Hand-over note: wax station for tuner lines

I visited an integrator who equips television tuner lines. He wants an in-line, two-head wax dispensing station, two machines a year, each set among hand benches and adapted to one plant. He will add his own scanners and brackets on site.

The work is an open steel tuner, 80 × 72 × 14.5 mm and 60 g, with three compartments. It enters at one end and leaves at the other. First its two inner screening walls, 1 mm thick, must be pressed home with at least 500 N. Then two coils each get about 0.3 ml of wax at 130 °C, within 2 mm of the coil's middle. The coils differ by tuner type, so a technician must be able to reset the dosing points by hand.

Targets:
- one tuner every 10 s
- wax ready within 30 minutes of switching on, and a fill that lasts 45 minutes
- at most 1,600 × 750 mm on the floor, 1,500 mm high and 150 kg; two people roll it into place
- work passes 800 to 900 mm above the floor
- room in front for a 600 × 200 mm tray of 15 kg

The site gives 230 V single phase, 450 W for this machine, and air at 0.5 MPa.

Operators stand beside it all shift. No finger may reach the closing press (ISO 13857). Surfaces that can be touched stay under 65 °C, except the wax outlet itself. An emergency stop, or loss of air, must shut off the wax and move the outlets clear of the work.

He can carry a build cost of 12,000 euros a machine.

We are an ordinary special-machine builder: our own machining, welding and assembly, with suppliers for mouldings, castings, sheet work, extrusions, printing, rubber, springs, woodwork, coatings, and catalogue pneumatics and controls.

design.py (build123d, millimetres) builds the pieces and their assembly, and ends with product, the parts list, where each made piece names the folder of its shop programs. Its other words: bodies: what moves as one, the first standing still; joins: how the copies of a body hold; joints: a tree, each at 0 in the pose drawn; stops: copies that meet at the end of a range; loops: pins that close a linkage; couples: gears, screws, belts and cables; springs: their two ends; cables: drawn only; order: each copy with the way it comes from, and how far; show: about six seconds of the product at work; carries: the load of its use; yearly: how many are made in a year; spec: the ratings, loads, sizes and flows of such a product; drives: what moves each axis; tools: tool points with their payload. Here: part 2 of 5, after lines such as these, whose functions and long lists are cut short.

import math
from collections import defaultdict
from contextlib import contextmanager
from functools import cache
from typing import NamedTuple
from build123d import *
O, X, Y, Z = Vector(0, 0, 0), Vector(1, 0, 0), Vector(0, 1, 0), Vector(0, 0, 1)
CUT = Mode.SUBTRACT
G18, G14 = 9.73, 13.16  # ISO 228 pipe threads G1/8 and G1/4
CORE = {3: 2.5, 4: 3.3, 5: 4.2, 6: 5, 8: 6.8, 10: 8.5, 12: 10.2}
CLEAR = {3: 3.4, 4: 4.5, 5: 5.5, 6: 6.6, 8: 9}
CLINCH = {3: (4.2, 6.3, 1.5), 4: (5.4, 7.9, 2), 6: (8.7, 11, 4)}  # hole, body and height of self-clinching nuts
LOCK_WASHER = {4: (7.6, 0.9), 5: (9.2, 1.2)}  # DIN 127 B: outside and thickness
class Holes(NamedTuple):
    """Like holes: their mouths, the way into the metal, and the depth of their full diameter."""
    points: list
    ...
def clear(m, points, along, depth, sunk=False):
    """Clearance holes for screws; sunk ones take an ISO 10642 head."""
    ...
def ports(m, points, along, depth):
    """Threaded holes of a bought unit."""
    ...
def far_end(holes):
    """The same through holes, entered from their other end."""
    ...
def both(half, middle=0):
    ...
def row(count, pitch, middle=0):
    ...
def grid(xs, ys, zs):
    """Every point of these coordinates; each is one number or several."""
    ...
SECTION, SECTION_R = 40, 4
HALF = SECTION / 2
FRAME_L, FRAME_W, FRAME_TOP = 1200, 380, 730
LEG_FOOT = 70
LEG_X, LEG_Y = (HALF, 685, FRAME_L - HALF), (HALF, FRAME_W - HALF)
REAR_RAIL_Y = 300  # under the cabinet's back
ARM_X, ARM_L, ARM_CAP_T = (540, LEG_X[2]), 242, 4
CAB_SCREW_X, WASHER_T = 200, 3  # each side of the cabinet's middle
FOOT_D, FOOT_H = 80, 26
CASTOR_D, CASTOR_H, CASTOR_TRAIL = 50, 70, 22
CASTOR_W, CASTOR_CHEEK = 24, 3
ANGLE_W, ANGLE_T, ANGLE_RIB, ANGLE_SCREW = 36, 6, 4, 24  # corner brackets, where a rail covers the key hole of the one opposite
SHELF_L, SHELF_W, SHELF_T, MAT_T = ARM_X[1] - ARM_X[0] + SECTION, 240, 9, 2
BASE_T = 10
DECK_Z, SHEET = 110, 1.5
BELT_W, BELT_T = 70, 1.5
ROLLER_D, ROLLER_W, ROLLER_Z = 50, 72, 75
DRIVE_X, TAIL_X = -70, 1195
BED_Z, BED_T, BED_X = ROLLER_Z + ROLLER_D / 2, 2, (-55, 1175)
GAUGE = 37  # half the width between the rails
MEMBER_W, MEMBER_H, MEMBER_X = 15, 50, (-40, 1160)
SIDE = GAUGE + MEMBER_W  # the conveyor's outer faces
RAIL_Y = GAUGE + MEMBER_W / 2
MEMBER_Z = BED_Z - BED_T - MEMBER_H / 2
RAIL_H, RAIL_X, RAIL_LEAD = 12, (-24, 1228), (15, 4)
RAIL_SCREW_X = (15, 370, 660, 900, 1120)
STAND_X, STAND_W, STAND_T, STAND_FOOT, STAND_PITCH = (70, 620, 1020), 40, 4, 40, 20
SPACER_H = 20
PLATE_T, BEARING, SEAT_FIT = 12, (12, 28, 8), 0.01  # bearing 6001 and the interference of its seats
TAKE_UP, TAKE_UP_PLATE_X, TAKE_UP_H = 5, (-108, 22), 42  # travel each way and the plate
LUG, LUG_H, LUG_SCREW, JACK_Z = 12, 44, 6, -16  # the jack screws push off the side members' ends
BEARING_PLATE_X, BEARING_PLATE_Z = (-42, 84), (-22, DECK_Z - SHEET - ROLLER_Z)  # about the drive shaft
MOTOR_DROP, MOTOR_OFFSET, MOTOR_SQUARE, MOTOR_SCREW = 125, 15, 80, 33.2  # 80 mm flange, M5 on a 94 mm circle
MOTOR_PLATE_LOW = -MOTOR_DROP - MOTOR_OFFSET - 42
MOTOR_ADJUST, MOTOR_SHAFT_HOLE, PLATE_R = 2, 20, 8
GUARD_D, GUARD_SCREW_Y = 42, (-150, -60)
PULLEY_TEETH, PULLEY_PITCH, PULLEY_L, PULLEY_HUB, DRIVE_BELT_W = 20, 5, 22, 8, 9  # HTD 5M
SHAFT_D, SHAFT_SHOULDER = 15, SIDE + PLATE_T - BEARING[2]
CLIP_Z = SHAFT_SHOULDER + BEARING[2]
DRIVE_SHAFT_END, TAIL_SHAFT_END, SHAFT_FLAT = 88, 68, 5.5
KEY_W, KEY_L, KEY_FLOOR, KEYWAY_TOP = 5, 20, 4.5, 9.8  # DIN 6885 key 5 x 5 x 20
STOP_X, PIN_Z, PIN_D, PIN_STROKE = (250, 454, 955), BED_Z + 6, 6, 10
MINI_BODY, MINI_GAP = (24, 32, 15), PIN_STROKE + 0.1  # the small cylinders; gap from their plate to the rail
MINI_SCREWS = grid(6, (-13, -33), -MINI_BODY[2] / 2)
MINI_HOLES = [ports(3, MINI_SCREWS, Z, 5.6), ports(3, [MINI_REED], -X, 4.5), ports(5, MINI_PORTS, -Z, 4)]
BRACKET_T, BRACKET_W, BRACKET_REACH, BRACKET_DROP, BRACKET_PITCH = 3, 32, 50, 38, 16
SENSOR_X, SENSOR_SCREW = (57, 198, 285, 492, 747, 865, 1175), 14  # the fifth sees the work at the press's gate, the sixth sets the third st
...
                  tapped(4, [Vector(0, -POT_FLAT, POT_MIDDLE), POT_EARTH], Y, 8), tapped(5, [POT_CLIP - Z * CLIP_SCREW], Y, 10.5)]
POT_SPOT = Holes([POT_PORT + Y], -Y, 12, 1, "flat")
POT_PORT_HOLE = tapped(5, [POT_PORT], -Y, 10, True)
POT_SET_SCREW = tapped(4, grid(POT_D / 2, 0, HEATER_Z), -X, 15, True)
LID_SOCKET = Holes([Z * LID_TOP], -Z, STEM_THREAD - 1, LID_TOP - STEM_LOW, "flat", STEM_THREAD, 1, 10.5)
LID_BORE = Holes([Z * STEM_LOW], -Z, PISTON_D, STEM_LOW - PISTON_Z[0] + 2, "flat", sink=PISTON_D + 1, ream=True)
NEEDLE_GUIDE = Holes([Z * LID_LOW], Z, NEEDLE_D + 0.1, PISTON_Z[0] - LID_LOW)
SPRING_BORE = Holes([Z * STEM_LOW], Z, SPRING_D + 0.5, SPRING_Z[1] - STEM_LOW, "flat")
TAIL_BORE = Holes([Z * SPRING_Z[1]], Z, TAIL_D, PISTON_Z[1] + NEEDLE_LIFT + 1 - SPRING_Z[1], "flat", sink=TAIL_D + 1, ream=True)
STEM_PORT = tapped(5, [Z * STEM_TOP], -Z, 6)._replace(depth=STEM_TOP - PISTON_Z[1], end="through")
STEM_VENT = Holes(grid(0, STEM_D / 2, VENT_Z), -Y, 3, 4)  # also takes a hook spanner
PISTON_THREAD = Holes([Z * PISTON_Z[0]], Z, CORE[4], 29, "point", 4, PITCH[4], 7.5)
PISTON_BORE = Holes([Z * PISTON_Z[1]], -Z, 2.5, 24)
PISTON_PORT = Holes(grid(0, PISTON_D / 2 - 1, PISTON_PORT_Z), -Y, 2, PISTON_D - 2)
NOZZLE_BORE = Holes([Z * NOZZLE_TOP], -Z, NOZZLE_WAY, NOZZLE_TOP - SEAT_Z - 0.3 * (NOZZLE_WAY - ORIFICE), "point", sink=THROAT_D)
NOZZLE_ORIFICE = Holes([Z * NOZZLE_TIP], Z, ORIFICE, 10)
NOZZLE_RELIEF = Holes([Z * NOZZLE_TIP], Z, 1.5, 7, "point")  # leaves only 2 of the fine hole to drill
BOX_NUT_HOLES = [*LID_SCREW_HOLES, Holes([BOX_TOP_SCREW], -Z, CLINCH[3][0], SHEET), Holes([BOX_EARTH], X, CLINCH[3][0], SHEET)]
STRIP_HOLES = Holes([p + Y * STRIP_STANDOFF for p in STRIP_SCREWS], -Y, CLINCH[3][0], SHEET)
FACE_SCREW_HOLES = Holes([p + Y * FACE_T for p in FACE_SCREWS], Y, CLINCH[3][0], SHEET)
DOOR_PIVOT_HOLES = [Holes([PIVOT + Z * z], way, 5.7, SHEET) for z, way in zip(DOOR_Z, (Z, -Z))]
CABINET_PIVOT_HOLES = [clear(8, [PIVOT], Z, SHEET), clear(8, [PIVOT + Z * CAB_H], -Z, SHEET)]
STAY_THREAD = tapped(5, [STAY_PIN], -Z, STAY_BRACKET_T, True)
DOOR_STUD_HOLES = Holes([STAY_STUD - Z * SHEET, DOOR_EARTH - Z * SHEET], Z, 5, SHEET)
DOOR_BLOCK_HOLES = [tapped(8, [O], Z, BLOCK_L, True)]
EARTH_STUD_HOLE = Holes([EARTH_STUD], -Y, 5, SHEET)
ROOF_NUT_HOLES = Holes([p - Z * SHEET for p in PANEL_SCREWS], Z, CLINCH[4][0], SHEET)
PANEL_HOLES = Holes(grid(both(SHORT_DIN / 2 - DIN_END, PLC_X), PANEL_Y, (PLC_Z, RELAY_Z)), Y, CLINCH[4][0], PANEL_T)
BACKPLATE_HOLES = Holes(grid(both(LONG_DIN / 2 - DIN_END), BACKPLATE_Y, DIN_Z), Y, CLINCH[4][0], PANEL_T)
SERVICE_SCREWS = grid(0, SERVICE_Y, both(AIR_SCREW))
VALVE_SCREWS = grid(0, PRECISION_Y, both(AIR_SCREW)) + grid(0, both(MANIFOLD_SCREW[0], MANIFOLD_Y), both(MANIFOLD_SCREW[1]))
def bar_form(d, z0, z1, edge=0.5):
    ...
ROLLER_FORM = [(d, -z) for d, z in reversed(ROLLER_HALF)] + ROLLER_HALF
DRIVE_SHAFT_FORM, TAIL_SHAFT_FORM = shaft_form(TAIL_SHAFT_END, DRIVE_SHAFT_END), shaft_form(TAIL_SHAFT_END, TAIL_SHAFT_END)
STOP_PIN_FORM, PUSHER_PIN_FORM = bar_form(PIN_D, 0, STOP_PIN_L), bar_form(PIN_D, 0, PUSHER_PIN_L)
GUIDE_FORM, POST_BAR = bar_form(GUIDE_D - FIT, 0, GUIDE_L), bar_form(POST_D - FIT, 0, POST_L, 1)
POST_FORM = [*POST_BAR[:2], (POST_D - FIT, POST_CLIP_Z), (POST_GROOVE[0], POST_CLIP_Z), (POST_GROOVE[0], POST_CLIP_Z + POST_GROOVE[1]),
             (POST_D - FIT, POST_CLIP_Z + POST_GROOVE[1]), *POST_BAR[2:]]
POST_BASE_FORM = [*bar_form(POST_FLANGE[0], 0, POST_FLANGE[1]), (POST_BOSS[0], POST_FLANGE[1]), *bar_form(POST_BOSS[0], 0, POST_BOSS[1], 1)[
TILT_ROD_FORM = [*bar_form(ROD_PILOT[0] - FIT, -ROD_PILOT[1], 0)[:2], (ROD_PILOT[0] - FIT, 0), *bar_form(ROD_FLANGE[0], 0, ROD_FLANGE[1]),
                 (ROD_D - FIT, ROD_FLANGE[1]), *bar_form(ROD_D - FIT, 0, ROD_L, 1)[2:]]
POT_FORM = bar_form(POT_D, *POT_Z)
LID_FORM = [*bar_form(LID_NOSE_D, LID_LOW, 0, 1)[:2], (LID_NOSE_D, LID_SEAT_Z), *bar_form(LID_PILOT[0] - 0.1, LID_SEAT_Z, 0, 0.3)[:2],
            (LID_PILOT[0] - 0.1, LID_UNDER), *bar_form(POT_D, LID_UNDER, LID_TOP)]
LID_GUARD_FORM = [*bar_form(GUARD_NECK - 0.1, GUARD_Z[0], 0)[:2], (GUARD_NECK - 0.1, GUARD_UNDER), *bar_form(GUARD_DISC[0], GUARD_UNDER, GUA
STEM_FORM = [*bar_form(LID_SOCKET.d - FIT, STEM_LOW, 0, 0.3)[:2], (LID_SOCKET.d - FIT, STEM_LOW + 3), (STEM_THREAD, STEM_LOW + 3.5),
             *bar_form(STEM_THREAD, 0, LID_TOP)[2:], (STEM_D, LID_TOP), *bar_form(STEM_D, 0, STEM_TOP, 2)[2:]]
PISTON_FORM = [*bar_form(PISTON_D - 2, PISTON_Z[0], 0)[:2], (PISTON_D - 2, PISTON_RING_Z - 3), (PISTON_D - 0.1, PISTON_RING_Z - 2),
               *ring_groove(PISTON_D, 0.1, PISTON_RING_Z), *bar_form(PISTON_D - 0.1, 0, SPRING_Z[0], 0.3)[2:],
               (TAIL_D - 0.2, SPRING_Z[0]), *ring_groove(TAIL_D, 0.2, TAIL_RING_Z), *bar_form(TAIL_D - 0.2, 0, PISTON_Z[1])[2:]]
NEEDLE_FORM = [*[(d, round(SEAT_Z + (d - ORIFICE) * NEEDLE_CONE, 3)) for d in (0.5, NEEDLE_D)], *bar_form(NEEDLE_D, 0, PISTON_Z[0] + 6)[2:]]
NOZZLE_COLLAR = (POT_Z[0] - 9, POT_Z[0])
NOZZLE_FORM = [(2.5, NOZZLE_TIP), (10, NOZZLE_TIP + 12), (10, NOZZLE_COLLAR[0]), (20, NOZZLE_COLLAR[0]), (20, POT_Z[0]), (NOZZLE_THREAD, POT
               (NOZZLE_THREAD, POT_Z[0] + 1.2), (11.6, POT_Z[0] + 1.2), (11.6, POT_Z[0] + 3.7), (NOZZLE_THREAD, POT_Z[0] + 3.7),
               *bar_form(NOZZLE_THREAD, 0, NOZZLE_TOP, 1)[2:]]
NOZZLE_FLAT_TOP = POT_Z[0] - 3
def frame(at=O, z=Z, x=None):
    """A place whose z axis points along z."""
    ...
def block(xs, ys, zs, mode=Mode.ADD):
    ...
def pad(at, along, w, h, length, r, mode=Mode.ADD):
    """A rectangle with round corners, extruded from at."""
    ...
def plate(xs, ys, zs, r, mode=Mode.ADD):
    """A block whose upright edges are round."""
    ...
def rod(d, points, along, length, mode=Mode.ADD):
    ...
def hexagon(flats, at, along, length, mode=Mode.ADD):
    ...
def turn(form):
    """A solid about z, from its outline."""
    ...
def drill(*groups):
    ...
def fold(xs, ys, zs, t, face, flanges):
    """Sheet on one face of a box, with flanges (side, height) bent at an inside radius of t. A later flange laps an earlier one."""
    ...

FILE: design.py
def make_shelf_mat():
    with BuildPart() as mat:
        plate(both(SHELF_L / 2), both(SHELF_W / 2), (0, MAT_T), 2)
    return mat.part


def make_base_plate():
    with BuildPart() as base:
        plate((0, FRAME_L), both(FRAME_W / 2), (-BASE_T, 0), SECTION_R)
        rod(CABLE_WAY_D, grid(CABLE_WAY_X, CABLE_WAY_Y, 0), -Z, BASE_T, CUT)
        drill(*BASE_HOLES)
    return base.part


# ================================================================ Deck covers
def make_cover_bar():
    with BuildPart() as bar:
        block(BAR_X, both(BAR_W / 2), (0, BAR_H))
        drill(*COVER_BAR_HOLES)
    return bar.part


def make_deck_pillar():
    with BuildPart() as pillar:
        hexagon(PILLAR_AF, O, Z, PILLAR_L)
        drill(PILLAR_THREAD)
    return pillar.part


def make_service_hatch():
    with BuildPart() as hatch:
        pad(HATCH, Y, *[size + 2 * lap for size, lap in zip(HATCH_OPENING, HATCH_LAP)], SHEET, 4)
        drill(clear(4, HATCH_SCREWS, Y, SHEET))
    return hatch.part


def make_deck_cover():
    with BuildPart() as cover:
        fold((DECK_X, SEAM_X - 1), both(DECK_HALF), (0, DECK_Z), SHEET, Z, [(-Y, DEEP_SKIRT), (Y, DEEP_SKIRT), (-X, DEEP_SKIRT)])
        pad((SEAM_X - 1, -FRAME_W, DECK_Z - SKIRT - 100), Y, 2 * SEAM_X, 200, 2 * FRAME_W, 2, CUT)  # the skirt is deep only round the motor
        for x0, x1, y0, y1 in DECK_OPENINGS:
            block((x0, x1), (y0, y1), both(5, DECK_Z), CUT)
        pad(HATCH, -Y, *HATCH_OPENING, SHEET, 6, CUT)
        rod(CLINCH[4][0], HATCH_SCREWS, -Y, SHEET, CUT)
        drill(clear(4, grid(SKIRT_SCREW_X[:3], -DECK_HALF, SKIRT_SCREW_Z), Y, 2 * DECK_HALF),
              clear(4, grid(DECK_SCREW_X, both(SIDE + PLATE_T / 2), DECK_Z) + grid(*EARTH_SCREW, DECK_Z), -Z, SHEET))
    return cover.part


def make_end_cover():
    with BuildPart() as cover:
        fold((SEAM_X + 1, END_X), both(DECK_HALF), (0, DECK_Z), SHEET, Z, [(-Y, SKIRT), (Y, SKIRT), (X, SKIRT)])
        block((SEAM_X, END_X), both(HOOD_HALF + 0.5), (BED_Z - 4, DECK_Z), CUT)
        block((SEAM_X, PEDESTAL.X + 47), both(HALF + 1, PEDESTAL.Y), both(5, DECK_Z), CUT)  # pedestal and operator cable
        rod(BUTTON_HOLE, START_BUTTON, -Z, SHEET, CUT)
        drill(clear(4, grid(SKIRT_SCREW_X[3], -DECK_HALF, SKIRT_SCREW_Z), Y, 2 * DECK_HALF))
    return cover.part


def make_entry_hood():
    with BuildPart() as hood:
        fold(HOOD_X, both(HOOD_HALF), (0, HOOD_TOP), SHEET, Z, [(side, HOOD_TOP - BED_Z + BED_T) for side in (-Y, Y)])
        drill(clear(4, grid(HOOD_SCREW_X, -HOOD_HALF, HOOD_SCREW_Z), Y, 2 * HOOD_HALF))
    return hood.part


def make_button_plate():
    with BuildPart() as legend:
        plate(LEGEND_X, LEGEND_Y, (0, SHEET), 3)
        rod(BUTTON_HOLE, O, Z, SHEET, CUT)
    return legend.part


# ================================================================ Conveyor
def make_side_member():
    with BuildPart() as member:
        block(MEMBER_X, both(MEMBER_W / 2), both(MEMBER_H / 2, MEMBER_Z))
        drill(*MEMBER_HOLES)
    return member.part


def guide_rail(side, holes, notches=()):
    inner = -side * MEMBER_W / 2
    with BuildPart() as rail:
        block(RAIL_X, both(MEMBER_W / 2), (0, RAIL_H))
        with BuildSketch():  # lead-in for the work
            Polygon(*[(RAIL_X[1] - RAIL_LEAD[0], inner), (RAIL_X[1], inner), (RAIL_X[1], inner + side * RAIL_LEAD[1])][::side], align=None)
        extrude(amount=RAIL_H, mode=CUT)
        for x in notches:
            block(both(SENSOR_NOTCH[0] / 2, x), both(MEMBER_W / 2), (RAIL_H - SENSOR_NOTCH[1], RAIL_H), CUT)
        drill(*holes)
    return rail.part


def make_front_guide_rail():
    return guide_rail(-1, FRONT_RAIL_HOLES)


def make_back_guide_rail():
    return guide_rail(1, BACK_RAIL_HOLES, SENSOR_X)


def make_slider_bed():
    with BuildPart() as bed:
        plate(BED_X, both(SIDE - 0.5), (0, BED_T), 2)
        drill(clear(5, grid(RAIL_SCREW_X, both(RAIL_Y), 0), Z, BED_T))
    return bed.part


def make_conveyor_spacer():
    with BuildPart() as spacer:
        block(both(STAND_W / 2), both(GAUGE), both(SPACER_H / 2))
        drill(*SPACER_HOLES)
    return spacer.part


def make_conveyor_bracket():
    with BuildPart() as bracket:
        fold(both(STAND_W / 2), (0, STAND_FOOT), (0, ROLLER_Z + 12), STAND_T, -Y, [(-Z, STAND_FOOT)])
        drill(*STAND_HOLES)
    return bracket.part


def make_motor_plate():
    (x0, x1), (low, top) = BEARING_PLATE_X, BEARING_PLATE_Z
    with BuildPart() as carrier:
        with BuildSketch() as outline:
            Polygon((x0, MOTOR_PLATE_LOW), (-x0, MOTOR_PLATE_LOW), (-x0, low), (x1, low), (x1, top), (x0, top), align=None)
            fillet(outline.vertices(), PLATE_R)
            with Locations(*MOTOR_SLOTS):
                SlotCenterToCenter(2 * MOTOR_ADJUST, CLEAR[5], rotation=90, mode=CUT)
        extrude(amount=PLATE_T)
        rod(MOTOR_SHAFT_HOLE, Y * -MOTOR_DROP, Z, PLATE_T, CUT)
        drill(*SEAT_HOLES, *drive_plate_holes(1), *GUARD_HOLES)
    return carrier.part


def make_belt_guard():
    """Goes over the motor plate's leg; the deck closes it at the top."""
    half, (low, top) = SHEET - BEARING_PLATE_X[0], BEARING_PLATE_Z
    with BuildPart() as guard:
        fold(both(half), (MOTOR_PLATE_LOW - 2, top - 1), (0, GUARD_D), SHEET, Z, [(side, GUARD_D) for side in (-Y, -X, X)])
        block((0, half), (low - PLATE_R, top), (0, PLATE_T + 8), CUT)  # clears the plate's arm and its screw
        drill(clear(4, grid(-half, GUARD_SCREW_Y, PLATE_T / 2), X, 2 * half))
    return guard.part


def make_bearing_plate():
    with BuildPart() as carrier:
        plate((-BEARING_PLATE_X[1], -BEARING_PLATE_X[0]), BEARING_PLATE_Z, (0, PLATE_T), PLATE_R)
        drill(*SEAT_HOLES, *drive_plate_holes(-1))
    return carrier.part


def make_take_up_plate():
    with BuildPart() as carrier:
        plate(TAKE_UP_PLATE_X, both(TAKE_UP_H / 2), (0, PLATE_T), PLATE_R)
        with BuildSketch():
            with Locations(*TAKE_UP_SLOTS):
                SlotCenterToCenter(2 * TAKE_UP, CLEAR[6])
        extrude(amount=PLATE_T, mode=CUT)
        drill(*SEAT_HOLES, TAKE_UP_HOLES)
    return carrier.part


def make_take_up_lug():
    with BuildPart() as lug:
        block(both(LUG / 2), both(LUG / 2), both(LUG_H / 2))
        drill(*LUG_HOLES)
    return lug.part


def make_roller():
    with BuildPart() as roller:
        turn(ROLLER_FORM)
        block((0, KEYWAY_TOP), both(KEY_W / 2), both(ROLLER_W / 2), CUT)
        drill(ROLLER_BORE, ROLLER_SCREW)
    return roller.part


def key_outline():
    with BuildSketch(Plane.YZ.offset(KEY_FLOOR)) as outline:
        SlotOverall(KEY_L, KEY_W, rotation=90)
    return outline.sketch


def make_drive_shaft():
    with BuildPart() as shaft:
        turn(DRIVE_SHAFT_FORM)
        extrude(key_outline(), amount=KEY_W, mode=CUT)
        block((SHAFT_FLAT, SHAFT_D), both(SHAFT_D), (CLIP_Z + 3, DRIVE_SHAFT_END), CUT)  # flat for the pulley's set screw
    return shaft.part


def make_tail_shaft():
    with BuildPart() as shaft:
        turn(TAIL_SHAFT_FORM)
        extrude(key_outline(), amount=KEY_W, mode=CUT)
    return shaft.part


def make_cylinder_bracket():
    """About the face of the cylinder's plate, which moves along +y."""
    top = -MINI_BODY[2] / 2
    with BuildPart() as bracket:
        fold(both(BRACKET_W / 2), (MINI_GAP - BRACKET_REACH, MINI_GAP), (top - BRACKET_DROP, top), BRACKET_T, Z, [(Y, BRACKET_DROP)])
        drill(clear(3, MINI_SCREWS, -Z, BRACKET_T), clear(5, grid(row(2, BRACKET_PITCH), MINI_GAP, ROLLER_Z - PIN_Z), -Y, BRACKET_T))
    return bracket.part


def turned(form, *holes):
    with BuildPart() as piece:
        turn(form)
        drill(*holes)
    return piece.part


def make_stop_pin():
    return turned(STOP_PIN_FORM, PIN_THREAD)


def make_pusher_pin():
    return turned(PUSHER_PIN_FORM, PIN_THREAD)


# ================================================================ Seating press
def make_press_portal():
    with BuildPart() as portal:
        block(both(PLATE_T / 2), PRESS_Y, (0, PORTAL_H))
        pad(X * -PLATE_T, X, 2 * PORTAL_GAP, 2 * PORTAL_CLEAR, 2 * PLATE_T, PLATE_R, CUT)
        drill(*PORTAL_HOLES)
    return portal.part


def make_press_top():
    with BuildPart() as top:
        plate(PRESS_X, PRESS_Y, (0, PLATE_T), 1)
        drill(*PRESS_TOP_HOLES, RAM_SINKS)
    return top.part


def make_press_side():
    with BuildPart() as side:
        block(PRESS_X, (0, PRESS_SIDE_T), PRESS_SIDE_Z)
        drill(clear(4, grid(PORTAL_X, 0, PRESS_SIDE_SCREW_Z), Y, PRESS_SIDE_T))
    return side.part


def make_platen():
    with BuildPart() as platen:
        plate(both(PLATEN[0] / 2), both(PLATEN[1] / 2), (0, PLATEN[2]), PLATE_R)
        drill(*PLATEN_HOLES)
    return platen.part


def make_press_pad():
    with BuildPart() as face:
        plate(both(PAD[0] / 2), both(PAD[1] / 2), (0, PAD[2]), 4)
        drill(*PAD_HOLES)
    return face.part


def make_press_gate():
    """About the face of its cylinder's plate, which moves along +y."""
    near = GATE_PLAY - GATE_BODY[2] / 2
    with BuildPart() as gate:
        block(both(GATE_W / 2), (0, GATE_H), (near, near + GATE_T))
        drill(GATE_HOLES)
    return gate.part


def make_guide_rod():
    return turned(GUIDE_FORM, GUIDE_THREAD)


# ================================================================ Posts and heads
def make_post():
    with BuildPart() as post:
        turn(POST_FORM)
        rod(POST_HOLLOW, O, Z, POST_L, CUT)
        with BuildSketch(Plane(frame(Z * POST_SLOT_Z, -X, Z))):
            SlotOverall(*POST_SLOT)
        extrude(amount=POST_D, mode=CUT)
    return post.part


def make_post_base():
    return turned(POST_BASE_FORM, POST_SOCKET, *POST_BASE_HOLES)


def make_safety_collar():
    with BuildPart() as collar:
        plate(COLLAR_X, both(CLAMP_W / 2), both(CLAMP_H / 2), EDGE_R)
        drill(POST_BORE, far_end(POST_BORE), *POST_PINCH, STOP_BOLT_HOLE)
        block((COLLAR_X[0], 0), both(SLIT / 2), both(CLAMP_H / 2), CUT)
    return collar.part


def make_cross_clamp():
    with BuildPart() as clamp:
        plate(CLAMP_X, both(CLAMP_W / 2), both(CLAMP_H / 2), EDGE_R)
        drill(POST_BORE, far_end(POST_BORE), ROD_BORE, far_end(ROD_BORE), *POST_PINCH, *ROD_PINCH)
        block((CLAMP_X[0], 0), both(SLIT / 2), both(CLAMP_H / 2), CUT)
        block((ROD_X, CLAMP_X[1]), both(CLAMP_W / 2), both(SLIT / 2), CUT)
    return clamp.part


def make_tilt_rod():
    return turned(TILT_ROD_FORM, *TILT_ROD_HOLES)


def make_head_plate():
    with BuildPart() as back:
        block(both(HEAD_W / 2), (HEAD_WALL, HEAD_BACK), HEAD_Z)
        with BuildSketch(Plane(frame((0, HEAD_WALL, LEAD_SLOT_Z), Y))):
            SlotOverall(*LEAD_SLOT)
        extrude(amount=HEAD_PLATE_T, mode=CUT)
        drill(*HEAD_PLATE_HOLES)
    return back.part


def make_head_cap():
    with BuildPart() as cap:
        plate(both(HEAD_IN), (HEAD_FRONT, HEAD_WALL), (0, CAP_H), EDGE_R)
        drill(*CAP_BORES)
        block(both(CAP_NOTCH / 2), (0, HEAD_WALL), (0, CAP_H), CUT)  # way for the pot's air fitting
        drill(*HEAD_CAP_HOLES)
    return cap.part


def make_head_frame():
    with BuildPart() as ring:
        plate(both(HEAD_IN), (HEAD_FRONT, HEAD_WALL), both(HEAD_FRAME_T / 2), EDGE_R)
        drill(HEAD_FRAME_BORE, *HEAD_FRAME_HOLES)
    return ring.part


def make_head_cover():
    with BuildPart() as cover:
        fold(both(HEAD_W / 2), both(HEAD_D / 2), HEAD_Z, HEAD_SHEET, -Y, [(side, HEAD_D - HEAD_PLATE_T - 0.3) for side in (-X, X)])
        drill(clear(4, grid(-HEAD_W / 2, both(COVER_SCREW_Y), COVER_SCREW_Z), X, HEAD_W),
              clear(4, grid(both(FRAME_SCREW_X), -HEAD_D / 2, HEAD_FRAME_Z), Y, HEAD_SHEET), COVER_STUD_HOLE)
    return cover.part


def make_insulator():
    with BuildPart() as spacer:
        block(both(INSULATOR[0] / 2), (0, INSULATOR[1]), both(INSULATOR[2] / 2))
        drill(*INSULATOR_HOLES)
    return spacer.part


def make_melt_pot():
    with BuildPart() as pot:
        turn(POT_FORM)
        for side in (-1, 1):
            block(both(POT_D), (side * POT_FLAT, side * POT_D), (POT_Z[0], POT_FLAT_TOP), CUT)
        with BuildSketch(Plane.XY.offset(POT_Z[1])):  # chute under the filler
            SlotCenterPoint((FILLER_X / 2, 0), (FILLER_X, 0), FILLER_D)
        extrude(amount=-FILLER_DEPTH, mode=CUT)
        drill(*POT_MOUTH, POT_SEAT, POT_RIM_HOLES, *POT_THROAT, *POT_HEAT_HOLES, *POT_FLAT_HOLES, POT_SPOT, POT_PORT_HOLE, POT_SET_SCREW)
    return pot.part


def make_pot_lid():
    with BuildPart() as lid:
        turn(LID_FORM)
        drill(LID_SOCKET, LID_BORE, NEEDLE_GUIDE, *LID_HOLES)
        rod(GLAND_D, Z * (GLAND_Z - GLAND_W / 2), Z, GLAND_W, CUT)
    return lid.part


def make_lid_seal():
    with BuildPart() as gasket:
        with BuildSketch():
            Circle(POT_D / 2)
            Circle(LID_PILOT[0] / 2 + 0.2, mode=CUT)
            SlotCenterPoint((FILLER_X / 2, 0), (FILLER_X, 0), FILLER_D, mode=CUT)
        extrude(amount=GASKET_T)
        rod(CLEAR[4], LID_SCREWS, -Z, LID_TOP, CUT)
    return gasket.part


def make_lid_guard():
    return turned(LID_GUARD_FORM, GUARD_ROOM, STEM_WAY, ACCESS_HOLE)


def make_needle_cylinder():
    return turned(STEM_FORM, SPRING_BORE, TAIL_BORE, STEM_PORT, STEM_VENT)


def make_needle_piston():
    """Air comes down the hollow tail and out under the piston's head."""
    return turned(PISTON_FORM, PISTON_THREAD, PISTON_BORE, PISTON_PORT)

def make_needle():
    return turned(NEEDLE_FORM)


def make_nozzle():
    with BuildPart() as nozzle:
        turn(NOZZLE_FORM)
        for side in (-1, 1):
            block(both(NOZZLE_AF), (side * NOZZLE_AF / 2, side * NOZZLE_AF), (NOZZLE_COLLAR[0], NOZZLE_FLAT_TOP), CUT)
        drill(NOZZLE_BORE, NOZZLE_ORIFICE, NOZZLE_RELIEF)
    return nozzle.part


# ================================================================ Cabinet and operator box
STANDOFF_D, STANDOFF_L = 7.1, 10
FLOOR_NUTS = grid(both(CAB_SCREW_X), (HALF, REAR_RAIL_Y), SHEET)


def make_cabinet_front():
    """Roof, door frame and floor."""
    with BuildPart() as front:
        fold(both(CAB_HALF - SHEET), (0, CAB_D), (0, CAB_H), SHEET, -Y, [(-Z, CAB_D - SHEET), (Z, CAB_D - SHEET)])
        chamfer(front.edges().filter_by(Axis.Z).group_by(Axis.Y)[-1], SHEET)  # clears the shell's bends
        pad(Z * sum(OPENING_Z) / 2, Y, 2 * (DOOR_HALF + DOOR_GAP), OPENING_Z[1] - OPENING_Z[0], SHEET, 1, CUT)
        rod(CLINCH[6][0], FLOOR_NUTS, -Z, SHEET, CUT)
        rod(GROMMET_HOLE, ROOF_WAYS, -Z, SHEET, CUT)
        drill(*CABINET_PIVOT_HOLES, ROOF_NUT_HOLES)
    return front.part


def make_cabinet_shell():
    """Back and sides."""
    with BuildPart() as shell:
        fold(both(CAB_HALF), (0, CAB_D), (0, CAB_H), SHEET, Y, [(-X, CAB_D), (X, CAB_D)])
        rod(STANDOFF_D, STANDOFFS, -Y, SHEET, CUT)
        rod(BUTTON_HOLE, INLET, -Y, SHEET, CUT)
        drill(EARTH_STUD_HOLE)
        rod(GROMMET_HOLE, SIDE_WAY, X, SHEET, CUT)
    return shell.part


def make_door_block():
    with BuildPart() as lug:
        block(both(BLOCK / 2), both(BLOCK / 2), (0, BLOCK_L))
        drill(*DOOR_BLOCK_HOLES)
    return lug.part


def make_door():
    with BuildPart() as door:
        fold(both(DOOR_HALF), (0, DOOR_D), DOOR_Z, SHEET, -Y, [(side, DOOR_D) for side in (-X, X, -Z, Z)])
        block(WINDOW_X, (0, SHEET), WINDOW_Z, CUT)
        pad(LATCH, Y, *LATCH_HOLE, SHEET, 1, CUT)
        drill(*DOOR_PIVOT_HOLES, DOOR_STUD_HOLES)
    return door.part


def make_door_strike():
    with BuildPart() as strike:
        block((SHEET - CAB_HALF, STRIKE_LAP - DOOR_HALF), (0, STRIKE_T), both(STRIKE_H / 2))
        fillet(strike.edges().filter_by(Axis.Y), 2)
    return strike.part


def make_door_stay():
    """From the door's stud along x."""
    play = 0.4
    with BuildPart() as stay:
        with BuildSketch():
            with Locations((STAY_OPEN / 2, 0)):
                SlotCenterToCenter(STAY_OPEN, STAY_W)
            near, far = STAY_SHUT - 3, STAY_OPEN - play / 2
            with Locations(((near + far) / 2, 0)):
                SlotCenterToCenter(far - near, STAY_PIN_D + play, mode=CUT)
            Circle((DOOR_STUD_HOLES.d + 0.3) / 2, mode=CUT)
        extrude(amount=STAY_T)
    return stay.part


def make_stay_bracket():
    height = STAY_PIN.Z - SHEET
    with BuildPart() as bracket:
        fold(both(STAY_BRACKET_W / 2), STAY_BRACKET_Y, (SHEET, STAY_PIN.Z), STAY_BRACKET_T, Z, [(-X, height), (X, height)])
        block(both(STAY_BRACKET_W), (0, DOOR_D + 2), (STAY_PIN.Z - 2 * STAY_BRACKET_T, STAY_PIN.Z), CUT)  # clears the door
        drill(STAY_THREAD)
    return bracket.part


def make_door_pane():
    with BuildPart() as pane:
        pad((sum(WINDOW_X) / 2, 0, sum(WINDOW_Z) / 2), -Y, *[b - a + 2 * PANE_LAP for a, b in (WINDOW_X, WINDOW_Z)], PANE_T, 2)
    return pane.part


def make_instrument_panel():
    with BuildPart() as panel:
        fold(PANEL_X, (0, PANEL_Y + PANEL_T), (PANEL_LOW, CAB_H - SHEET), PANEL_T, Y, [(Z, PANEL_FLANGE)])
        for x in METER_X:
            block(both(METER_HOLE / 2, x), both(5, PANEL_Y), both(METER_HOLE / 2, METER_Z), CUT)
        rod(GROMMET_HOLE, PANEL_WAY, Y, PANEL_T, CUT)
        rod(CLEAR[4], PANEL_SCREWS, -Z, SHEET + PANEL_T, CUT)
        drill(PANEL_HOLES)
    return panel.part


def make_backplate():
    with BuildPart() as back:
        pad((0, BACKPLATE_Y, sum(BACKPLATE_Z) / 2), Y, 2 * BACKPLATE_HALF, BACKPLATE_Z[1] - BACKPLATE_Z[0], PANEL_T, 4)
        drill(clear(4, STANDOFFS, -Y, STANDOFF_L + PANEL_T), BACKPLATE_HOLES)
    return back.part


def make_operator_box():
    with BuildPart() as box:
        fold(both(BOX_HALF), (0, BOX_D), (0, BOX_H), SHEET, Y, [(side, BOX_D - FACE_T - 2 * SHEET) for side in (-Z, Z, -X, X)])
        rod(CLEAR[8], BOX_FOOT, Z, SHEET, CUT)
        rod(BOX_WAY_D, BOX_WAY, Z, SHEET, CUT)
        drill(*BOX_NUT_HOLES, STRIP_HOLES)
    return box.part


def make_box_lid():
    with BuildPart() as lid:
        fold(both(BOX_HALF + BOX_LAP), (FACE_T, BOX_D), (-BOX_LAP, BOX_H + BOX_LAP), SHEET, -Y, [(side, BOX_LID_D) for side in (-Z, Z, -X, X)])
        pad((0, FACE_T, BOX_H / 2), Y, 2 * BOX_HALF - 34, BOX_H - 24, SHEET, 4, CUT)
        drill(clear(3, grid(-BOX_HALF - BOX_LAP, BOX_SCREW_Y, BOX_SCREW_Z), X, 2 * (BOX_HALF + BOX_LAP)),
              clear(3, [BOX_TOP_SCREW + Z * BOX_LAP], -Z, SHEET), FACE_SCREW_HOLES)
    return lid.part


def make_faceplate():
    with BuildPart() as face:
        pad(Z * BOX_H / 2, Y, 2 * BOX_HALF - 2, BOX_H - 2, FACE_T, 2)
        rod(BUTTON_HOLE, [RUN_BUTTON, KEY_SWITCH, STOP_BUTTON], Y, FACE_T, CUT)
        rod(LAMP_HOLE, LAMPS, Y, FACE_T, CUT)
        rod(5.4, [LED_BAR + Z * z for z in BANK_KEYS], Y, FACE_T, CUT)
        for at in [p + Z * z for p in BANKS for z in BANK_KEYS]:
            pad(at, Y, BANK_KEY[0] + 1, BANK_KEY[1] + 1, FACE_T, 1, CUT)
        pad(FADER, Y, *FADER_HOLE, FACE_T, 1, CUT)
        drill(clear(3, FACE_SCREWS + [p + Z * z for p in [*BANKS, LED_BAR] for z in both(BANK_SCREW)], Y, FACE_T))
    return face.part


def make_box_doubler():
    with BuildPart() as doubler:
        plate(both(BOX_HALF - SHEET - 0.3), DOUBLER_Y, (0, DOUBLER_T), 4)
        rod(CLEAR[8], BOX_FOOT, Z, DOUBLER_T, CUT)
        rod(BOX_WAY_D + 10, BOX_WAY, Z, DOUBLER_T, CUT)
    return doubler.part


def air_plate(zs, screw_z, unit_screws):
    with BuildPart() as carrier:
        pad((-AIR_PLATE_T, FRAME_W / 2, sum(zs) / 2), X, FRAME_W - 8, zs[1] - zs[0], AIR_PLATE_T, 4)
        drill(clear(6, grid(0, LEG_Y, screw_z), -X, AIR_PLATE_T), clear(5, unit_screws, -X, AIR_PLATE_T))
    return carrier.part


def make_service_plate():
    return air_plate(SERVICE_PLATE_Z, SERVICE_SCREW_Z, SERVICE_SCREWS)


def make_valve_plate():
    return air_plate(VALVE_PLATE_Z, VALVE_SCREW_Z, VALVE_SCREWS)


# ================================================================ Standard parts
def shank(m, length):
    return [(m - 1, -length), (m, 0.5 - length)]


def socket_screw(form, key):
    with BuildPart() as screw:
        turn(form)
        hexagon(key, Z * form[-1][1], -Z, 0.55 * key, CUT)
    return screw.part


def make_cap_screw(m, length):
    head, key = {3: (5.5, 2.5), 4: (7, 3), 5: (8.5, 4), 6: (10, 5), 8: (13, 6)}[m]
    return socket_screw([*shank(m, length), (m, 0), (head, 0), (head, 0.9 * m), (0.9 * head, m)], key)


def make_button_screw(m, length):
    head, key = {3: (5.7, 2), 4: (7.6, 2.5), 5: (9.5, 3), 6: (10.5, 4), 8: (14, 5)}[m]
    return socket_screw([*shank(m, length), (m, 0), (head, 0), (head, 0.08 * m), (0.9 * head, 0.22 * m), (0.7 * head, 0.42 * m), (0.48 * head, 0.55 * m)], key)


def make_countersunk_screw(m, length):
    return socket_screw([*shank(m, length), (m, -0.62 * m), (2.24 * m, 0)], {4: 2.5, 5: 3, 6: 4, 8: 5}[m])


def make_set_screw(m, length):
    return socket_screw([*shank(m, length), (m, 0)], m / 2)


def make_pivot_screw():
    return socket_screw([(4.5, -6), (5.5, -5.5), (5.5, 0), (8, 0), (8, 24)], 4)


def nut(m, flats, height):
    with BuildPart() as part:
        hexagon(flats, O, Z, height)
        rod(m, O, Z, height, CUT)
    return part.part


def ring(bore, outside, height):
    with BuildPart() as part:
        rod(outside, O, Z, height)
        rod(bore, O, Z, height, CUT)
    return part.part


def make_foot_nut():
    return nut(12, 18, 10.8)


def make_ram_nut():
    return nut(10, 16, 5)


def make_stop_bolt():
    with BuildPart() as bolt:
        turn([*shank(6, STOP_BOLT_L), (6, 0)])
        hexagon(10, O, Z, STOP_BOLT_HEAD)
    return bolt.part


def make_stop_nut():
    return nut(6, 10, 5.2)


def make_earth_nut():
    return nut(4, 7, 3.2)


def make_button_nut():
    return nut(22, 27, 5)


def make_lamp_nut():
    return nut(16, 19, 4)


def make_washer():
    return ring(6.4, 17, WASHER_T)


def make_door_washer():
    return ring(6.4, 12, DOOR_GAP)


def make_clinch_nut(m):
    hole, body, height = CLINCH[m]
    return turned([(hole, -0.9), (hole, 0), (body, 0), (body, height)], Holes([Z * height], -Z, m, height + 1))


def make_standoff():
    return ring(4, STANDOFF_D, STANDOFF_L)


def make_box_standoff():
    return ring(3, CLINCH[3][0], STRIP_STANDOFF)


def make_pillar_stud():
    return turned(bar_form(6, -20, 0))


def make_door_stud():
    return turned([(5, 0), *bar_form(5, 0, 12, 0.6)[2:]])


def make_lock_nut():
    with BuildPart() as part:
        hexagon(8, O, Z, 4.7)
        turn([(7.5, 4.7), (6.4, 6.2)])
        rod(5, O, Z, 7, CUT)
    return part.part


def make_stay_washer():
    return ring(5.3, 10, 1)


def make_shoulder_screw():
    return socket_screw([*shank(5, 6), (5, 0), (STAY_PIN_D, 0), (STAY_PIN_D, 4), (10, 4), (10, 8), (9, 8.5)], 3)


def make_cable_clip():
    """The cable runs along y, and the screw lies at +x."""
    loop, bend, upper = CLIP_AXIS - CLIP_T / 2, CLIP_LINER + CLIP_T / 2, 1.5 * CLIP_T + 0.2
    fall = math.degrees(math.asin((CLIP_AXIS - upper - bend) / (loop + bend)))
    knee = (loop + bend) * math.cos(math.radians(fall))
    with BuildPart() as band:
        with BuildLine(Plane.XZ) as path:
            Line((CLIP_END, CLIP_T / 2), (0, CLIP_T / 2))
            CenterArc((0, CLIP_AXIS), loop, -90, -270 - fall)
            CenterArc((knee, upper + bend), bend, 180 - fall, 90 + fall)
            Line((knee, upper), (CLIP_END, upper))
        with BuildSketch(Plane(frame((CLIP_END, 0, CLIP_T / 2), -X))):
            Rectangle(CLIP_W, CLIP_T)
        sweep(path=path.line)
        rod(5.3, X * CLIP_SCREW, Z, 3, CUT)
    return band.part


def make_cable_clip_liner():
    with BuildPart() as liner:
        with BuildSketch(Plane.YZ) as channel:  # grips the band's edges
            with Locations((0, CLIP_LINER / 2)):
                Rectangle(CLIP_W + 2.4, 2 * CLIP_T + CLIP_LINER)
            with Locations((0, CLIP_T / 2)):
                Rectangle(CLIP_W + 0.1, CLIP_T + 0.1, mode=CUT)
            with Locations((0, -0.5)):
                Rectangle(CLIP_W - 4, 1.2, mode=CUT)
        extrude(amount=4)
        revolve(channel.sketch, Axis(Z * CLIP_AXIS, Y), 275)
        split(bisect_by=Plane.XY)
    return liner.part


def make_slot_nut(m):
    """Its shoulders lie on z = 0, under the lips of a slot that runs along x."""
    half = [(4.35, -6.4), (6.75, -4), (6.75, 0), (3.9, 0), (3.9, 1.2)]
    with BuildPart() as part:
        with BuildSketch(Plane.YZ):
            Polygon(*half, *[(-y, z) for y, z in reversed(half)], align=None)
        extrude(amount=11, both=True)
        rod(m, Z * 2, -Z, 10, CUT)
    return part.part


def make_bearing_inner_ring():
    return ring(BEARING[0], 17.1, BEARING[2])


def make_bearing_outer_ring():
    return ring(17.2, BEARING[1], BEARING[2])


def make_circlip():
    with BuildPart() as clip:
        rod(15, X * -0.4, Z, 1)
        rod(4, grid(6.4, both(2.6), 0), Z, 1)
        rod(11.5, O, Z, 1, CUT)
        block((0, 10), both(0.8), (0, 1), CUT)
    return clip.part


def make_post_circlip():
    with BuildPart() as clip:
        rod(28.7, X * -0.6, Z, POST_CLIP_T)
        rod(4.4, grid(13.5, both(4.1), 0), Z, POST_CLIP_T)
        rod(POST_GROOVE[0], O, Z, POST_CLIP_T, CUT)
        block((0, POST_D), both(2.1), (0, POST_CLIP_T), CUT)
    return clip.part


def make_key():
    with BuildPart() as key:
        extrude(key_outline(), amount=KEY_W)
    return key.part


def o_ring(bore, cord):
    with BuildPart() as seal:
        Torus((bore + cord) / 2, cord / 2)
    return seal.part


def make_nozzle_seal():
    return o_ring(14, 1.5)


def make_piston_seal():
    return o_ring(17, 1.5)


def make_tail_seal():
    return o_ring(5.5, 1.5)


def make_needle_seal():
    return o_ring(NEEDLE_D, 1)


def make_needle_spring():
    return ring(SPRING_D - 2 * SPRING_WIRE, SPRING_D, SPRING_Z[1] - SPRING_Z[0])


def make_lift_spring():
    return ring(LIFT_D - 2 * LIFT_WIRE, LIFT_D, LIFT_Z[1] - LIFT_Z[0])


def spring_post(seat):
    """The groove lies on the spring's axis."""
    groove = seat.Y - LIFT_Y
    with BuildPart() as post:
        turn([*shank(5, 6), (5, 0), (LIFT_POST_D, 0), (LIFT_POST_D, groove - 1), (4, groove - 1), (4, groove + 1), (LIFT_POST_D, groove + 1),
              *bar_form(LIFT_POST_D, 0, groove + 7)[2:]])
        hexagon(8, O, Z, 2.5)
    return post.part


def make_short_spring_post():
    return spring_post(LIFT_POSTS[0])


def make_long_spring_post():
    return spring_post(LIFT_POSTS[1])


def make_filler_plug():
    return socket_screw([*shank(FILLER_D, 8), (FILLER_D, 0), (14, 0), (14, 3)], 5)  # its sealing ring lies in the collar


def make_access_cap():
    return turned([(ACCESS_D, -GUARD_ROOF - 1.2), (ACCESS_D + 1, -GUARD_ROOF), (ACCESS_D, -GUARD_ROOF), (ACCESS_D, 0), (ACCESS_D + 3, 0), (ACCESS_D + 2, 1.2)])


def make_lock_washer(m):
    return ring(m + 0.1, *LOCK_WASHER[m])  # drawn pressed flat


CABLE_GLAND_H = 22


def make_cable_gland():
    with BuildPart() as gland:
        turn([(12, -8), (12, 5.5), (16.7, 5.5), (16.7, 16), (12, CABLE_GLAND_H)])
        hexagon(15, O, Z, 3.5)
        rod(CLIP_D, Z * -8, Z, CABLE_GLAND_H + 8, CUT)
    return gland.part


def make_edge_trim():
    """On a sheet that lies under z = 0, with its edge along x."""
    with BuildPart() as trim:
        pad((TRIM_X[0], 3, -SHEET / 2), X, 8, SHEET + 2, TRIM_X[1] - TRIM_X[0], 0.8)
        block(TRIM_X, (0, 8), (-SHEET, 0), CUT)
    return trim.part


def make_pane_tape():
    with BuildPart() as tape:
        block((WINDOW_X[0] - PANE_LAP, WINDOW_X[1] + PANE_LAP), (-TAPE_T, 0), (WINDOW_Z[0] - PANE_LAP, WINDOW_Z[1] + PANE_LAP))
        fillet(tape.edges().filter_by(Axis.Y), 2)
        block(WINDOW_X, (-TAPE_T, 0), WINDOW_Z, CUT)
    return tape.part


def make_guide_bush():
    return ring(GUIDE_D, BUSH_D + 0.04, PLATE_T)


def grommet(hole, t):
    form = [(hole + 6, -t - 2), (hole + 6, -t), (hole, -t), (hole, 0), (hole + 6, 0), (hole + 6, 2)]
    return turned(form, Holes([Z * 2], -Z, hole - 6, t + 4))


def make_grommet():
    return grommet(GROMMET_HOLE, SHEET)


def make_base_grommet():
    return grommet(CABLE_WAY_D, BASE_T)


def make_panel_grommet():
    return grommet(GROMMET_HOLE, PANEL_T)


def make_box_grommet():
    return grommet(BOX_WAY_D, SHEET)


# ================================================================ Bought units: stand and drive
def make_levelling_foot():
    with BuildPart() as foot:
        turn([(FOOT_D - 4, 0), (FOOT_D, 2), (FOOT_D, 16), (FOOT_D - 3, 20), (FOOT_D - 12, 23), (26, FOOT_H)])
        hexagon(17, Z * FOOT_H, Z, 8)
        rod(12, Z * FOOT_H, Z, LEG_FOOT + 15 - FOOT_H)
    return foot.part


CASTOR_AXLE = Vector(CASTOR_TRAIL, 0, CASTOR_D / 2 - CASTOR_H)


def make_castor_stem():
    return turned([(14, -14), (14, -5), (36, -5), (36, -2), (34, 0), (8, 0), (8, 11)])


def make_castor_fork():
    inside = CASTOR_W / 2 + 2
    with BuildPart() as fork:
        turn([(42, -14), (42, -8), (36, -5.05)])
        for y in (-inside, inside + CASTOR_CHEEK):
            with BuildSketch(Plane.XZ.offset(-y)):
                Polygon((-12, -12), (CASTOR_TRAIL - 6, CASTOR_AXLE.Z - 5), (CASTOR_TRAIL + 7, CASTOR_AXLE.Z + 3), (12, -12), align=None)
                with Locations((CASTOR_TRAIL, CASTOR_AXLE.Z)):
                    Circle(8)
            extrude(amount=CASTOR_CHEEK)
        rod(8, CASTOR_AXLE - Y * inside, Y, 2 * inside)
        for side in (-Y, Y):
            hexagon(13, CASTOR_AXLE + side * (inside + CASTOR_CHEEK), side, 4)  # the axle's head and nut
        rod(14.1, O, -Z, 14, CUT)
    return fork.part


def make_castor_wheel():
    with BuildPart() as wheel:
        rod(CASTOR_D, CASTOR_AXLE - Y * CASTOR_W / 2, Y, CASTOR_W)
        fillet(wheel.edges().filter_by(GeomType.CIRCLE), 4)
        rod(16, CASTOR_AXLE - Y * (CASTOR_W / 2 + 1.9), Y, CASTOR_W + 3.8)
        rod(8.1, CASTOR_AXLE - Y * CASTOR_W, Y, 2 * CASTOR_W, CUT)
    return wheel.part


def make_corner_bracket():
    """Its legs run along x and z."""
    with BuildPart() as bracket:
        with BuildSketch(Plane.XZ):
            Polygon((0, 0), (SECTION, 0), (SECTION, ANGLE_T), (ANGLE_T, SECTION), (0, SECTION), align=None)
        extrude(amount=ANGLE_W / 2, both=True)
        block((ANGLE_T, SECTION), both(ANGLE_W / 2 - ANGLE_RIB), (ANGLE_T, SECTION), CUT)
        drill(clear(8, [X * ANGLE_SCREW], Z, ANGLE_T), clear(8, [Z * ANGLE_SCREW], X, ANGLE_T))
    return bracket.part


def make_arm_cap():
    with BuildPart() as cap:
        pad(O, Z, SECTION, SECTION, ARM_CAP_T, SECTION_R)
        rod(CORE[8] + 0.05, O, -Z, 10)
    return cap.part


def belt_loop(inner, outer, centres, width):
    with BuildSketch() as loop:
        with Locations((centres / 2, 0)):
            SlotCenterToCenter(centres, outer)
            SlotCenterToCenter(centres, inner, mode=CUT)
    extrude(loop.sketch, amount=width / 2, both=True)


def make_conveyor_belt():
    with BuildPart() as belt:  # its lace opens, so that a new belt is drawn in from the tail end; drawn endless
        belt_loop(ROLLER_D, ROLLER_D + 2 * BELT_T, TAIL_X - DRIVE_X, BELT_W)
    return belt.part


PULLEY_D = round(PULLEY_TEETH * PULLEY_PITCH / math.pi - 1.14, 2)  # over the teeth


def make_toothed_belt():
    with BuildPart() as belt:  # drawn to the roots of its teeth
        belt_loop(PULLEY_D, PULLEY_D + 3.5, MOTOR_DROP, DRIVE_BELT_W)
    return belt.part


def pulley_thread(bore):
    return ports(4, grid(11.5, 0, PULLEY_HUB / 2), -X, 12 - bore / 2)


def timing_pulley(bore):
    a, b = PULLEY_HUB + 1.5, PULLEY_L - 1.5
    with BuildPart() as pulley:
        turn([(23, 0), (23, PULLEY_HUB), (36, PULLEY_HUB), (36, a), (PULLEY_D, a), (PULLEY_D, b), (36, b), (36, PULLEY_L)])
        with BuildSketch(Plane.XY.offset(a)):
            with PolarLocations(PULLEY_D / 2 - 0.6, PULLEY_TEETH):
                Circle(1.55)
        extrude(amount=b - a, mode=CUT)
        drill(Holes([O], Z, bore, PULLEY_L), pulley_thread(bore))
    return pulley.part


def make_motor_pulley():
    return timing_pulley(10)


def make_roller_pulley():
    return timing_pulley(BEARING[0])


MOTOR_L = 142
MOTOR_HOLES = [ports(5, MOTOR_SCREWS, -Z, 12)]


def make_gearmotor():
    middle = Y * -MOTOR_OFFSET
    with BuildPart() as motor:
        pad(middle, -Z, MOTOR_SQUARE, MOTOR_SQUARE, 42, 6)  # gearhead and flange
        rod(79, middle, -Z, 117)
        rod(60, middle, -Z, MOTOR_L)  # tachogenerator
        drill(Holes([O], -Z, 10.1, 20), *MOTOR_HOLES)
    return motor.part


def make_gearmotor_shaft():
    with BuildPart() as shaft:
        turn(bar_form(10, -20, 32))
        block((4.5, 5), both(5), (7, 32), CUT)
    return shaft.part


def make_tuner():
    with BuildPart() as tuner:
        plate(both(TUNER[0] / 2), both(TUNER[1] / 2), (0, TUNER[2]), 1)
        for x in row(3, 26):  # screened compartments, each with its coils
            block(both(12.5, x), both(TUNER[1] / 2 - 1), (5, TUNER[2]), CUT)
            rod(6, grid(x - 4, (-18, 0, 18), 7.5), X, 8)
    return tuner.part


# ================================================================ Bought units: air
def make_mini_cylinder():
    """About the face of its plate, which moves along +y."""
    w, length, h = MINI_BODY
    with BuildPart() as body:
        pad(Y * -7, -Y, w, h, length, 1)
        drill(Holes(grid(-5, -7, 0), -Y, 4.1, 28), Holes(grid(6, -7, 0), -Y, 3.1, 28), *MINI_HOLES)
    return body.part


def make_mini_cylinder_rod():
    with BuildPart() as part:
        pad(O, -Y, 22, 12, 6, 1)
        rod(4, Vector(-5, -6, 0), -Y, 29)
        rod(3, Vector(6, -6, 0), -Y, 26)  # keeps the plate from turning
        rod(3, O, Y, 6)
    return part.part


def make_gate_cylinder():
    w, length, h = GATE_BODY
    with BuildPart() as body:
        pad(Y * -7, -Y, w, h, length, 1)
        drill(Holes(grid(row(3, 10), -7, 0), -Y, 4.1, length - 4), *GATE_CYLINDER_HOLES)
    return body.part


def make_gate_cylinder_rod():
    w, length, h = GATE_BODY
    with BuildPart() as part:
        pad(O, -Y, w - 2, h - 3, 6, 1)
        rod(4, grid(row(3, 10), -6, 0), -Y, length - 3)  # the piston rod between two guide rods
        drill(GATE_THREADS)
    return part.part


REED_L, REED_LUG = 20, 2.5


def make_reed_switch():
    with BuildPart() as switch:
        plate((-3, REED_L), both(2.9), (0, REED_LUG), 1)
        plate((4, REED_L), both(2.9), (0, 4.5), 1)
        drill(clear(3, [O], Z, REED_LUG))
    return switch.part


SLIDE_HOLES = [ports(4, SLIDE_SCREWS, -Y, 9), ports(5, SLIDE_PORTS, -Z, 4), ports(3, SLIDE_REEDS, Y, 4)]
TABLE_HOLES = [ports(4, grid(both(POT_SCREW_X), TABLE_Y, POT_SCREW_Z), Y, 7), ports(5, LIFT_POSTS[:1], Y, 7)]


def slide_way(play, mode):
    face, middle = TABLE_Y + TABLE_T, sum(TABLE_X) / 2
    block(both(5 + play, middle), (face - 1, face + 4), SLIDE_Z, mode)
    block(both(9 + play, middle), (face + 3 - play, face + 8 + play), SLIDE_Z, mode)


def make_air_slide():
    with BuildPart() as body:
        block(both(SLIDE_W / 2), (TABLE_Y + TABLE_T + 0.1, HEAD_WALL), SLIDE_Z)
        block(BARREL_X, (BARREL_Y, HEAD_WALL), SLIDE_Z)
        rod(SLIDE_BORE, (sum(BARREL_X) / 2, (BARREL_Y + HEAD_WALL) / 2, SLIDE_Z[0]), Z, 1, CUT)  # the bore's end plug
        slide_way(0.04, CUT)
        drill(*SLIDE_HOLES)
    return body.part


def make_air_slide_table():
    with BuildPart() as table:
        block(TABLE_X, (TABLE_Y, TABLE_Y + TABLE_T), SLIDE_Z)
        slide_way(0, Mode.ADD)
        drill(*TABLE_HOLES)
    return table.part


RAM_PORTS = grid(-RAM_SQUARE / 2, 0, (RAM_PORT, RAM_L - RAM_PORT))
RAM_HOLES = [ports(6, grid(both(RAM_SCREW), both(RAM_SCREW), 0), Z, 14), ports(G18, RAM_PORTS, X, 7.5)]


def make_press_cylinder():
    """Stands on its rod end."""
    with BuildPart() as body:
        pad(O, Z, RAM_SQUARE, RAM_SQUARE, RAM_L, 5.5)
        with BuildSketch():  # sensor grooves
            with PolarLocations(RAM_SQUARE / 2, 4):
                with Locations((0, -11), (0, 11)):
                    Rectangle(9, 5)
        extrude(amount=RAM_L, mode=CUT)
        drill(Holes([O], Z, 12.1, 78), Holes(grid(both(RAM_SCREW), both(RAM_SCREW), RAM_L), -Z, 6, 12), *RAM_HOLES)
    return body.part


def make_press_cylinder_rod():
    return turned([(9, -26), (10, -25.5), (10, -7), (12, -7), (12, 78)])


def make_press_reed_switch():
    with BuildPart() as switch:
        plate(both(2.5), (RAM_SQUARE / 2 - 4.5, RAM_SQUARE / 2 + 1), (0, 22), 1)
    return switch.part


ELBOW_UP, ELBOW_OUT = 9, 14  # from the seat of an M5 elbow to its tube


def make_elbow():
    with BuildPart() as elbow:
        rod(5, O, -Z, 3.5)
        hexagon(8, O, Z, 4)
        rod(9, Z * 4, Z, 10)
        rod(8, Z * ELBOW_UP, X, ELBOW_OUT)
        drill(Holes([Vector(ELBOW_OUT, 0, ELBOW_UP)], -X, 4, ELBOW_OUT + 2), Holes([Z * -3.5], Z, 2, ELBOW_UP + 3.5))
    return elbow.part


def make_throttle_elbow():
    return make_elbow()


BIG_UP, BIG_OUT = 13, 22


def big_elbow(thread, tube):
    with BuildPart() as elbow:
        rod(thread, O, -Z, 7)
        hexagon(14, O, Z, 5)
        rod(14, Z * 5, Z, 16)
        rod(13, Z * BIG_UP, X, BIG_OUT)
        drill(Holes([Vector(BIG_OUT, 0, BIG_UP)], -X, tube, BIG_OUT + 3), Holes([Z * -7], Z, 5, BIG_UP + 7))
    return elbow.part


def make_press_elbow():
    return big_elbow(G18, 6)


def make_outlet_elbow():
    return big_elbow(G14, 8)


def make_brass_elbow():
    return big_elbow(G14, 8)


HOSE_FITTING_H = 16


def make_hose_fitting():
    return turned([(5, -3.5), (5, 0), (11, 0), (11, 12), (9, 12), (9, 14), (12, 14), (12, HOSE_FITTING_H)],
                  Holes([Z * HOSE_FITTING_H], -Z, 6, 12), Holes([Z * -3.5], Z, 2.5, 10))


def make_nipple():
    with BuildPart() as nipple:
        rod(G14, Z * -7, Z, NIPPLE_L + 14)
        hexagon(19, O, Z, NIPPLE_L)
        rod(8, Z * -7, Z, NIPPLE_L + 14, CUT)
    return nipple.part


TEE_GAUGE, TEE_OUTLET, FILTER_OUTLET, PILOT_Y = Vector(-20, 25, NIPPLE_L / 2), Vector(0, -11, NIPPLE_L / 2), Vector(-8, 0, 38), (-23, 62)
TEE_PORT = ports(G18, [TEE_GAUGE], X, 9)


def make_gauge_tee():
    with BuildPart() as tee:
        rod(G14, Z * -7, Z, NIPPLE_L + 14)
        plate((TEE_GAUGE.X, 11), (TEE_OUTLET.Y, TEE_GAUGE.Y + 9), (0, NIPPLE_L), 3)
        drill(Holes([Z * -7], Z, 8, NIPPLE_L + 14), Holes([TEE_OUTLET], Y, 6, -TEE_OUTLET.Y), TEE_PORT)
    return tee.part


def make_line_gauge():
    with BuildPart() as gauge:
        turn([(G18, -7), (G18, 6), (40, 6), (40, 26)])
        hexagon(12, O, Z, 6)
        rod(35, Z * 26, -Z, 1.5, CUT)
        rod(5, Z * 24.5, Z, 1)  # the pointer's hub
    return gauge.part


def make_end_plug():
    with BuildPart() as plug:
        rod(G14, O, -Z, 7)
        hexagon(17, O, Z, 6)
    return plug.part


def line_holes(width, screws=None):
    """A unit in an air line along y: a G1/4 port at each end, and M5 holes in its back."""
    return [ports(G14, [Y * s * width / 2], Y * -s, 9) for s in (-1, 1)] + [ports(5, screws or grid(AIR_BACK, 0, both(AIR_SCREW)), -X, 10)]


def line_body(width):
    plate((-24, AIR_BACK), both(width / 2), both(22), 5)
    drill(*line_holes(width), Holes([Y * -width / 2], Y, 8, width))


def make_filter_head():
    with BuildPart() as head:
        line_body(SERVICE_W)
        turn([(40, 22), (36, 28), (16, 28), (16, 48), (10, 54)])  # service indicator
        drill(Holes([FILTER_OUTLET], X, 6, 10))
        turn([(8, -38), (8, -30), (40, -30), (40, -22)])  # threads for the element and the bowl
    return head.part


def make_filter_bowl():
    with BuildPart() as bowl:
        turn([(10, -140), (10, -128), (18, -128), (18, -122), (36, -118), (44, -106), (44, -36), (48, -36), (48, -22)])
        rod(36, Z * -22, -Z, 86, CUT)
        rod(40, Z * -22, -Z, 10, CUT)
        with Locations(Z * -72):
            with PolarLocations(22, 6):
                Box(3, 7, 50, mode=CUT)  # sight slots
    return bowl.part


def make_filter_element():
    """Swirl vanes, sintered element and baffle."""
    return turned([(32, -80), (32, -78), (20, -72), (20, -38), (33, -38), (33, -33), (20, -33), (20, -30)], Holes([Z * -30], -Z, 8, 38))


GAUGE_PORT = ports(G18, [Z * 44], -Z, 9)


def make_regulator():
    with BuildPart() as body:
        line_body(SERVICE_W)
        turn([(10, -64), (10, -52), (34, -52), (46, -40), (46, -22)])
        rod(14, Z * 22, Z, 22)
        drill(GAUGE_PORT)
    return body.part


def knob(d, top, height):
    with BuildPart() as part:
        turn(bar_form(d, top - height, top, 3))
        rod(10, Z * top, -Z, 14, CUT)
        with Locations(Z * (top - height / 2)):
            with PolarLocations(d / 2 + 1, 12):
                Cylinder(2.5, height, mode=CUT)
    return part.part


def make_regulator_knob():
    return knob(56, -52, 56)


def make_regulator_gauge():
    with BuildPart() as gauge:
        rod(46, Vector(10, 0, 72), -X, 28)
        rod(40, Vector(-18, 0, 72), X, 1.5, CUT)
        hexagon(12, Z * 44, Z, 8)
        rod(G18, Z * 44, -Z, 7)
    return gauge.part


SWITCH_PORT = ports(G18, [Z * -22], Z, 8)


def make_dump_valve():
    with BuildPart() as body:
        line_body(SERVICE_W)
        rod(16, X * -24, -X, 18)  # silencer
        drill(SWITCH_PORT)
    return body.part


def make_dump_valve_coil():
    with BuildPart() as coil:
        plate(both(18), both(30), (22, 52), 4)
        plate(both(12), (-10, 22), (52, 62), 3)
    return coil.part


def make_pressure_switch():
    with BuildPart() as switch:
        rod(G18, O, Z, 7)
        hexagon(19, O, -Z, 48)
        plate(both(20), both(22), (-108, -48), 4)
    return switch.part


SHUT_OFF_L = 44
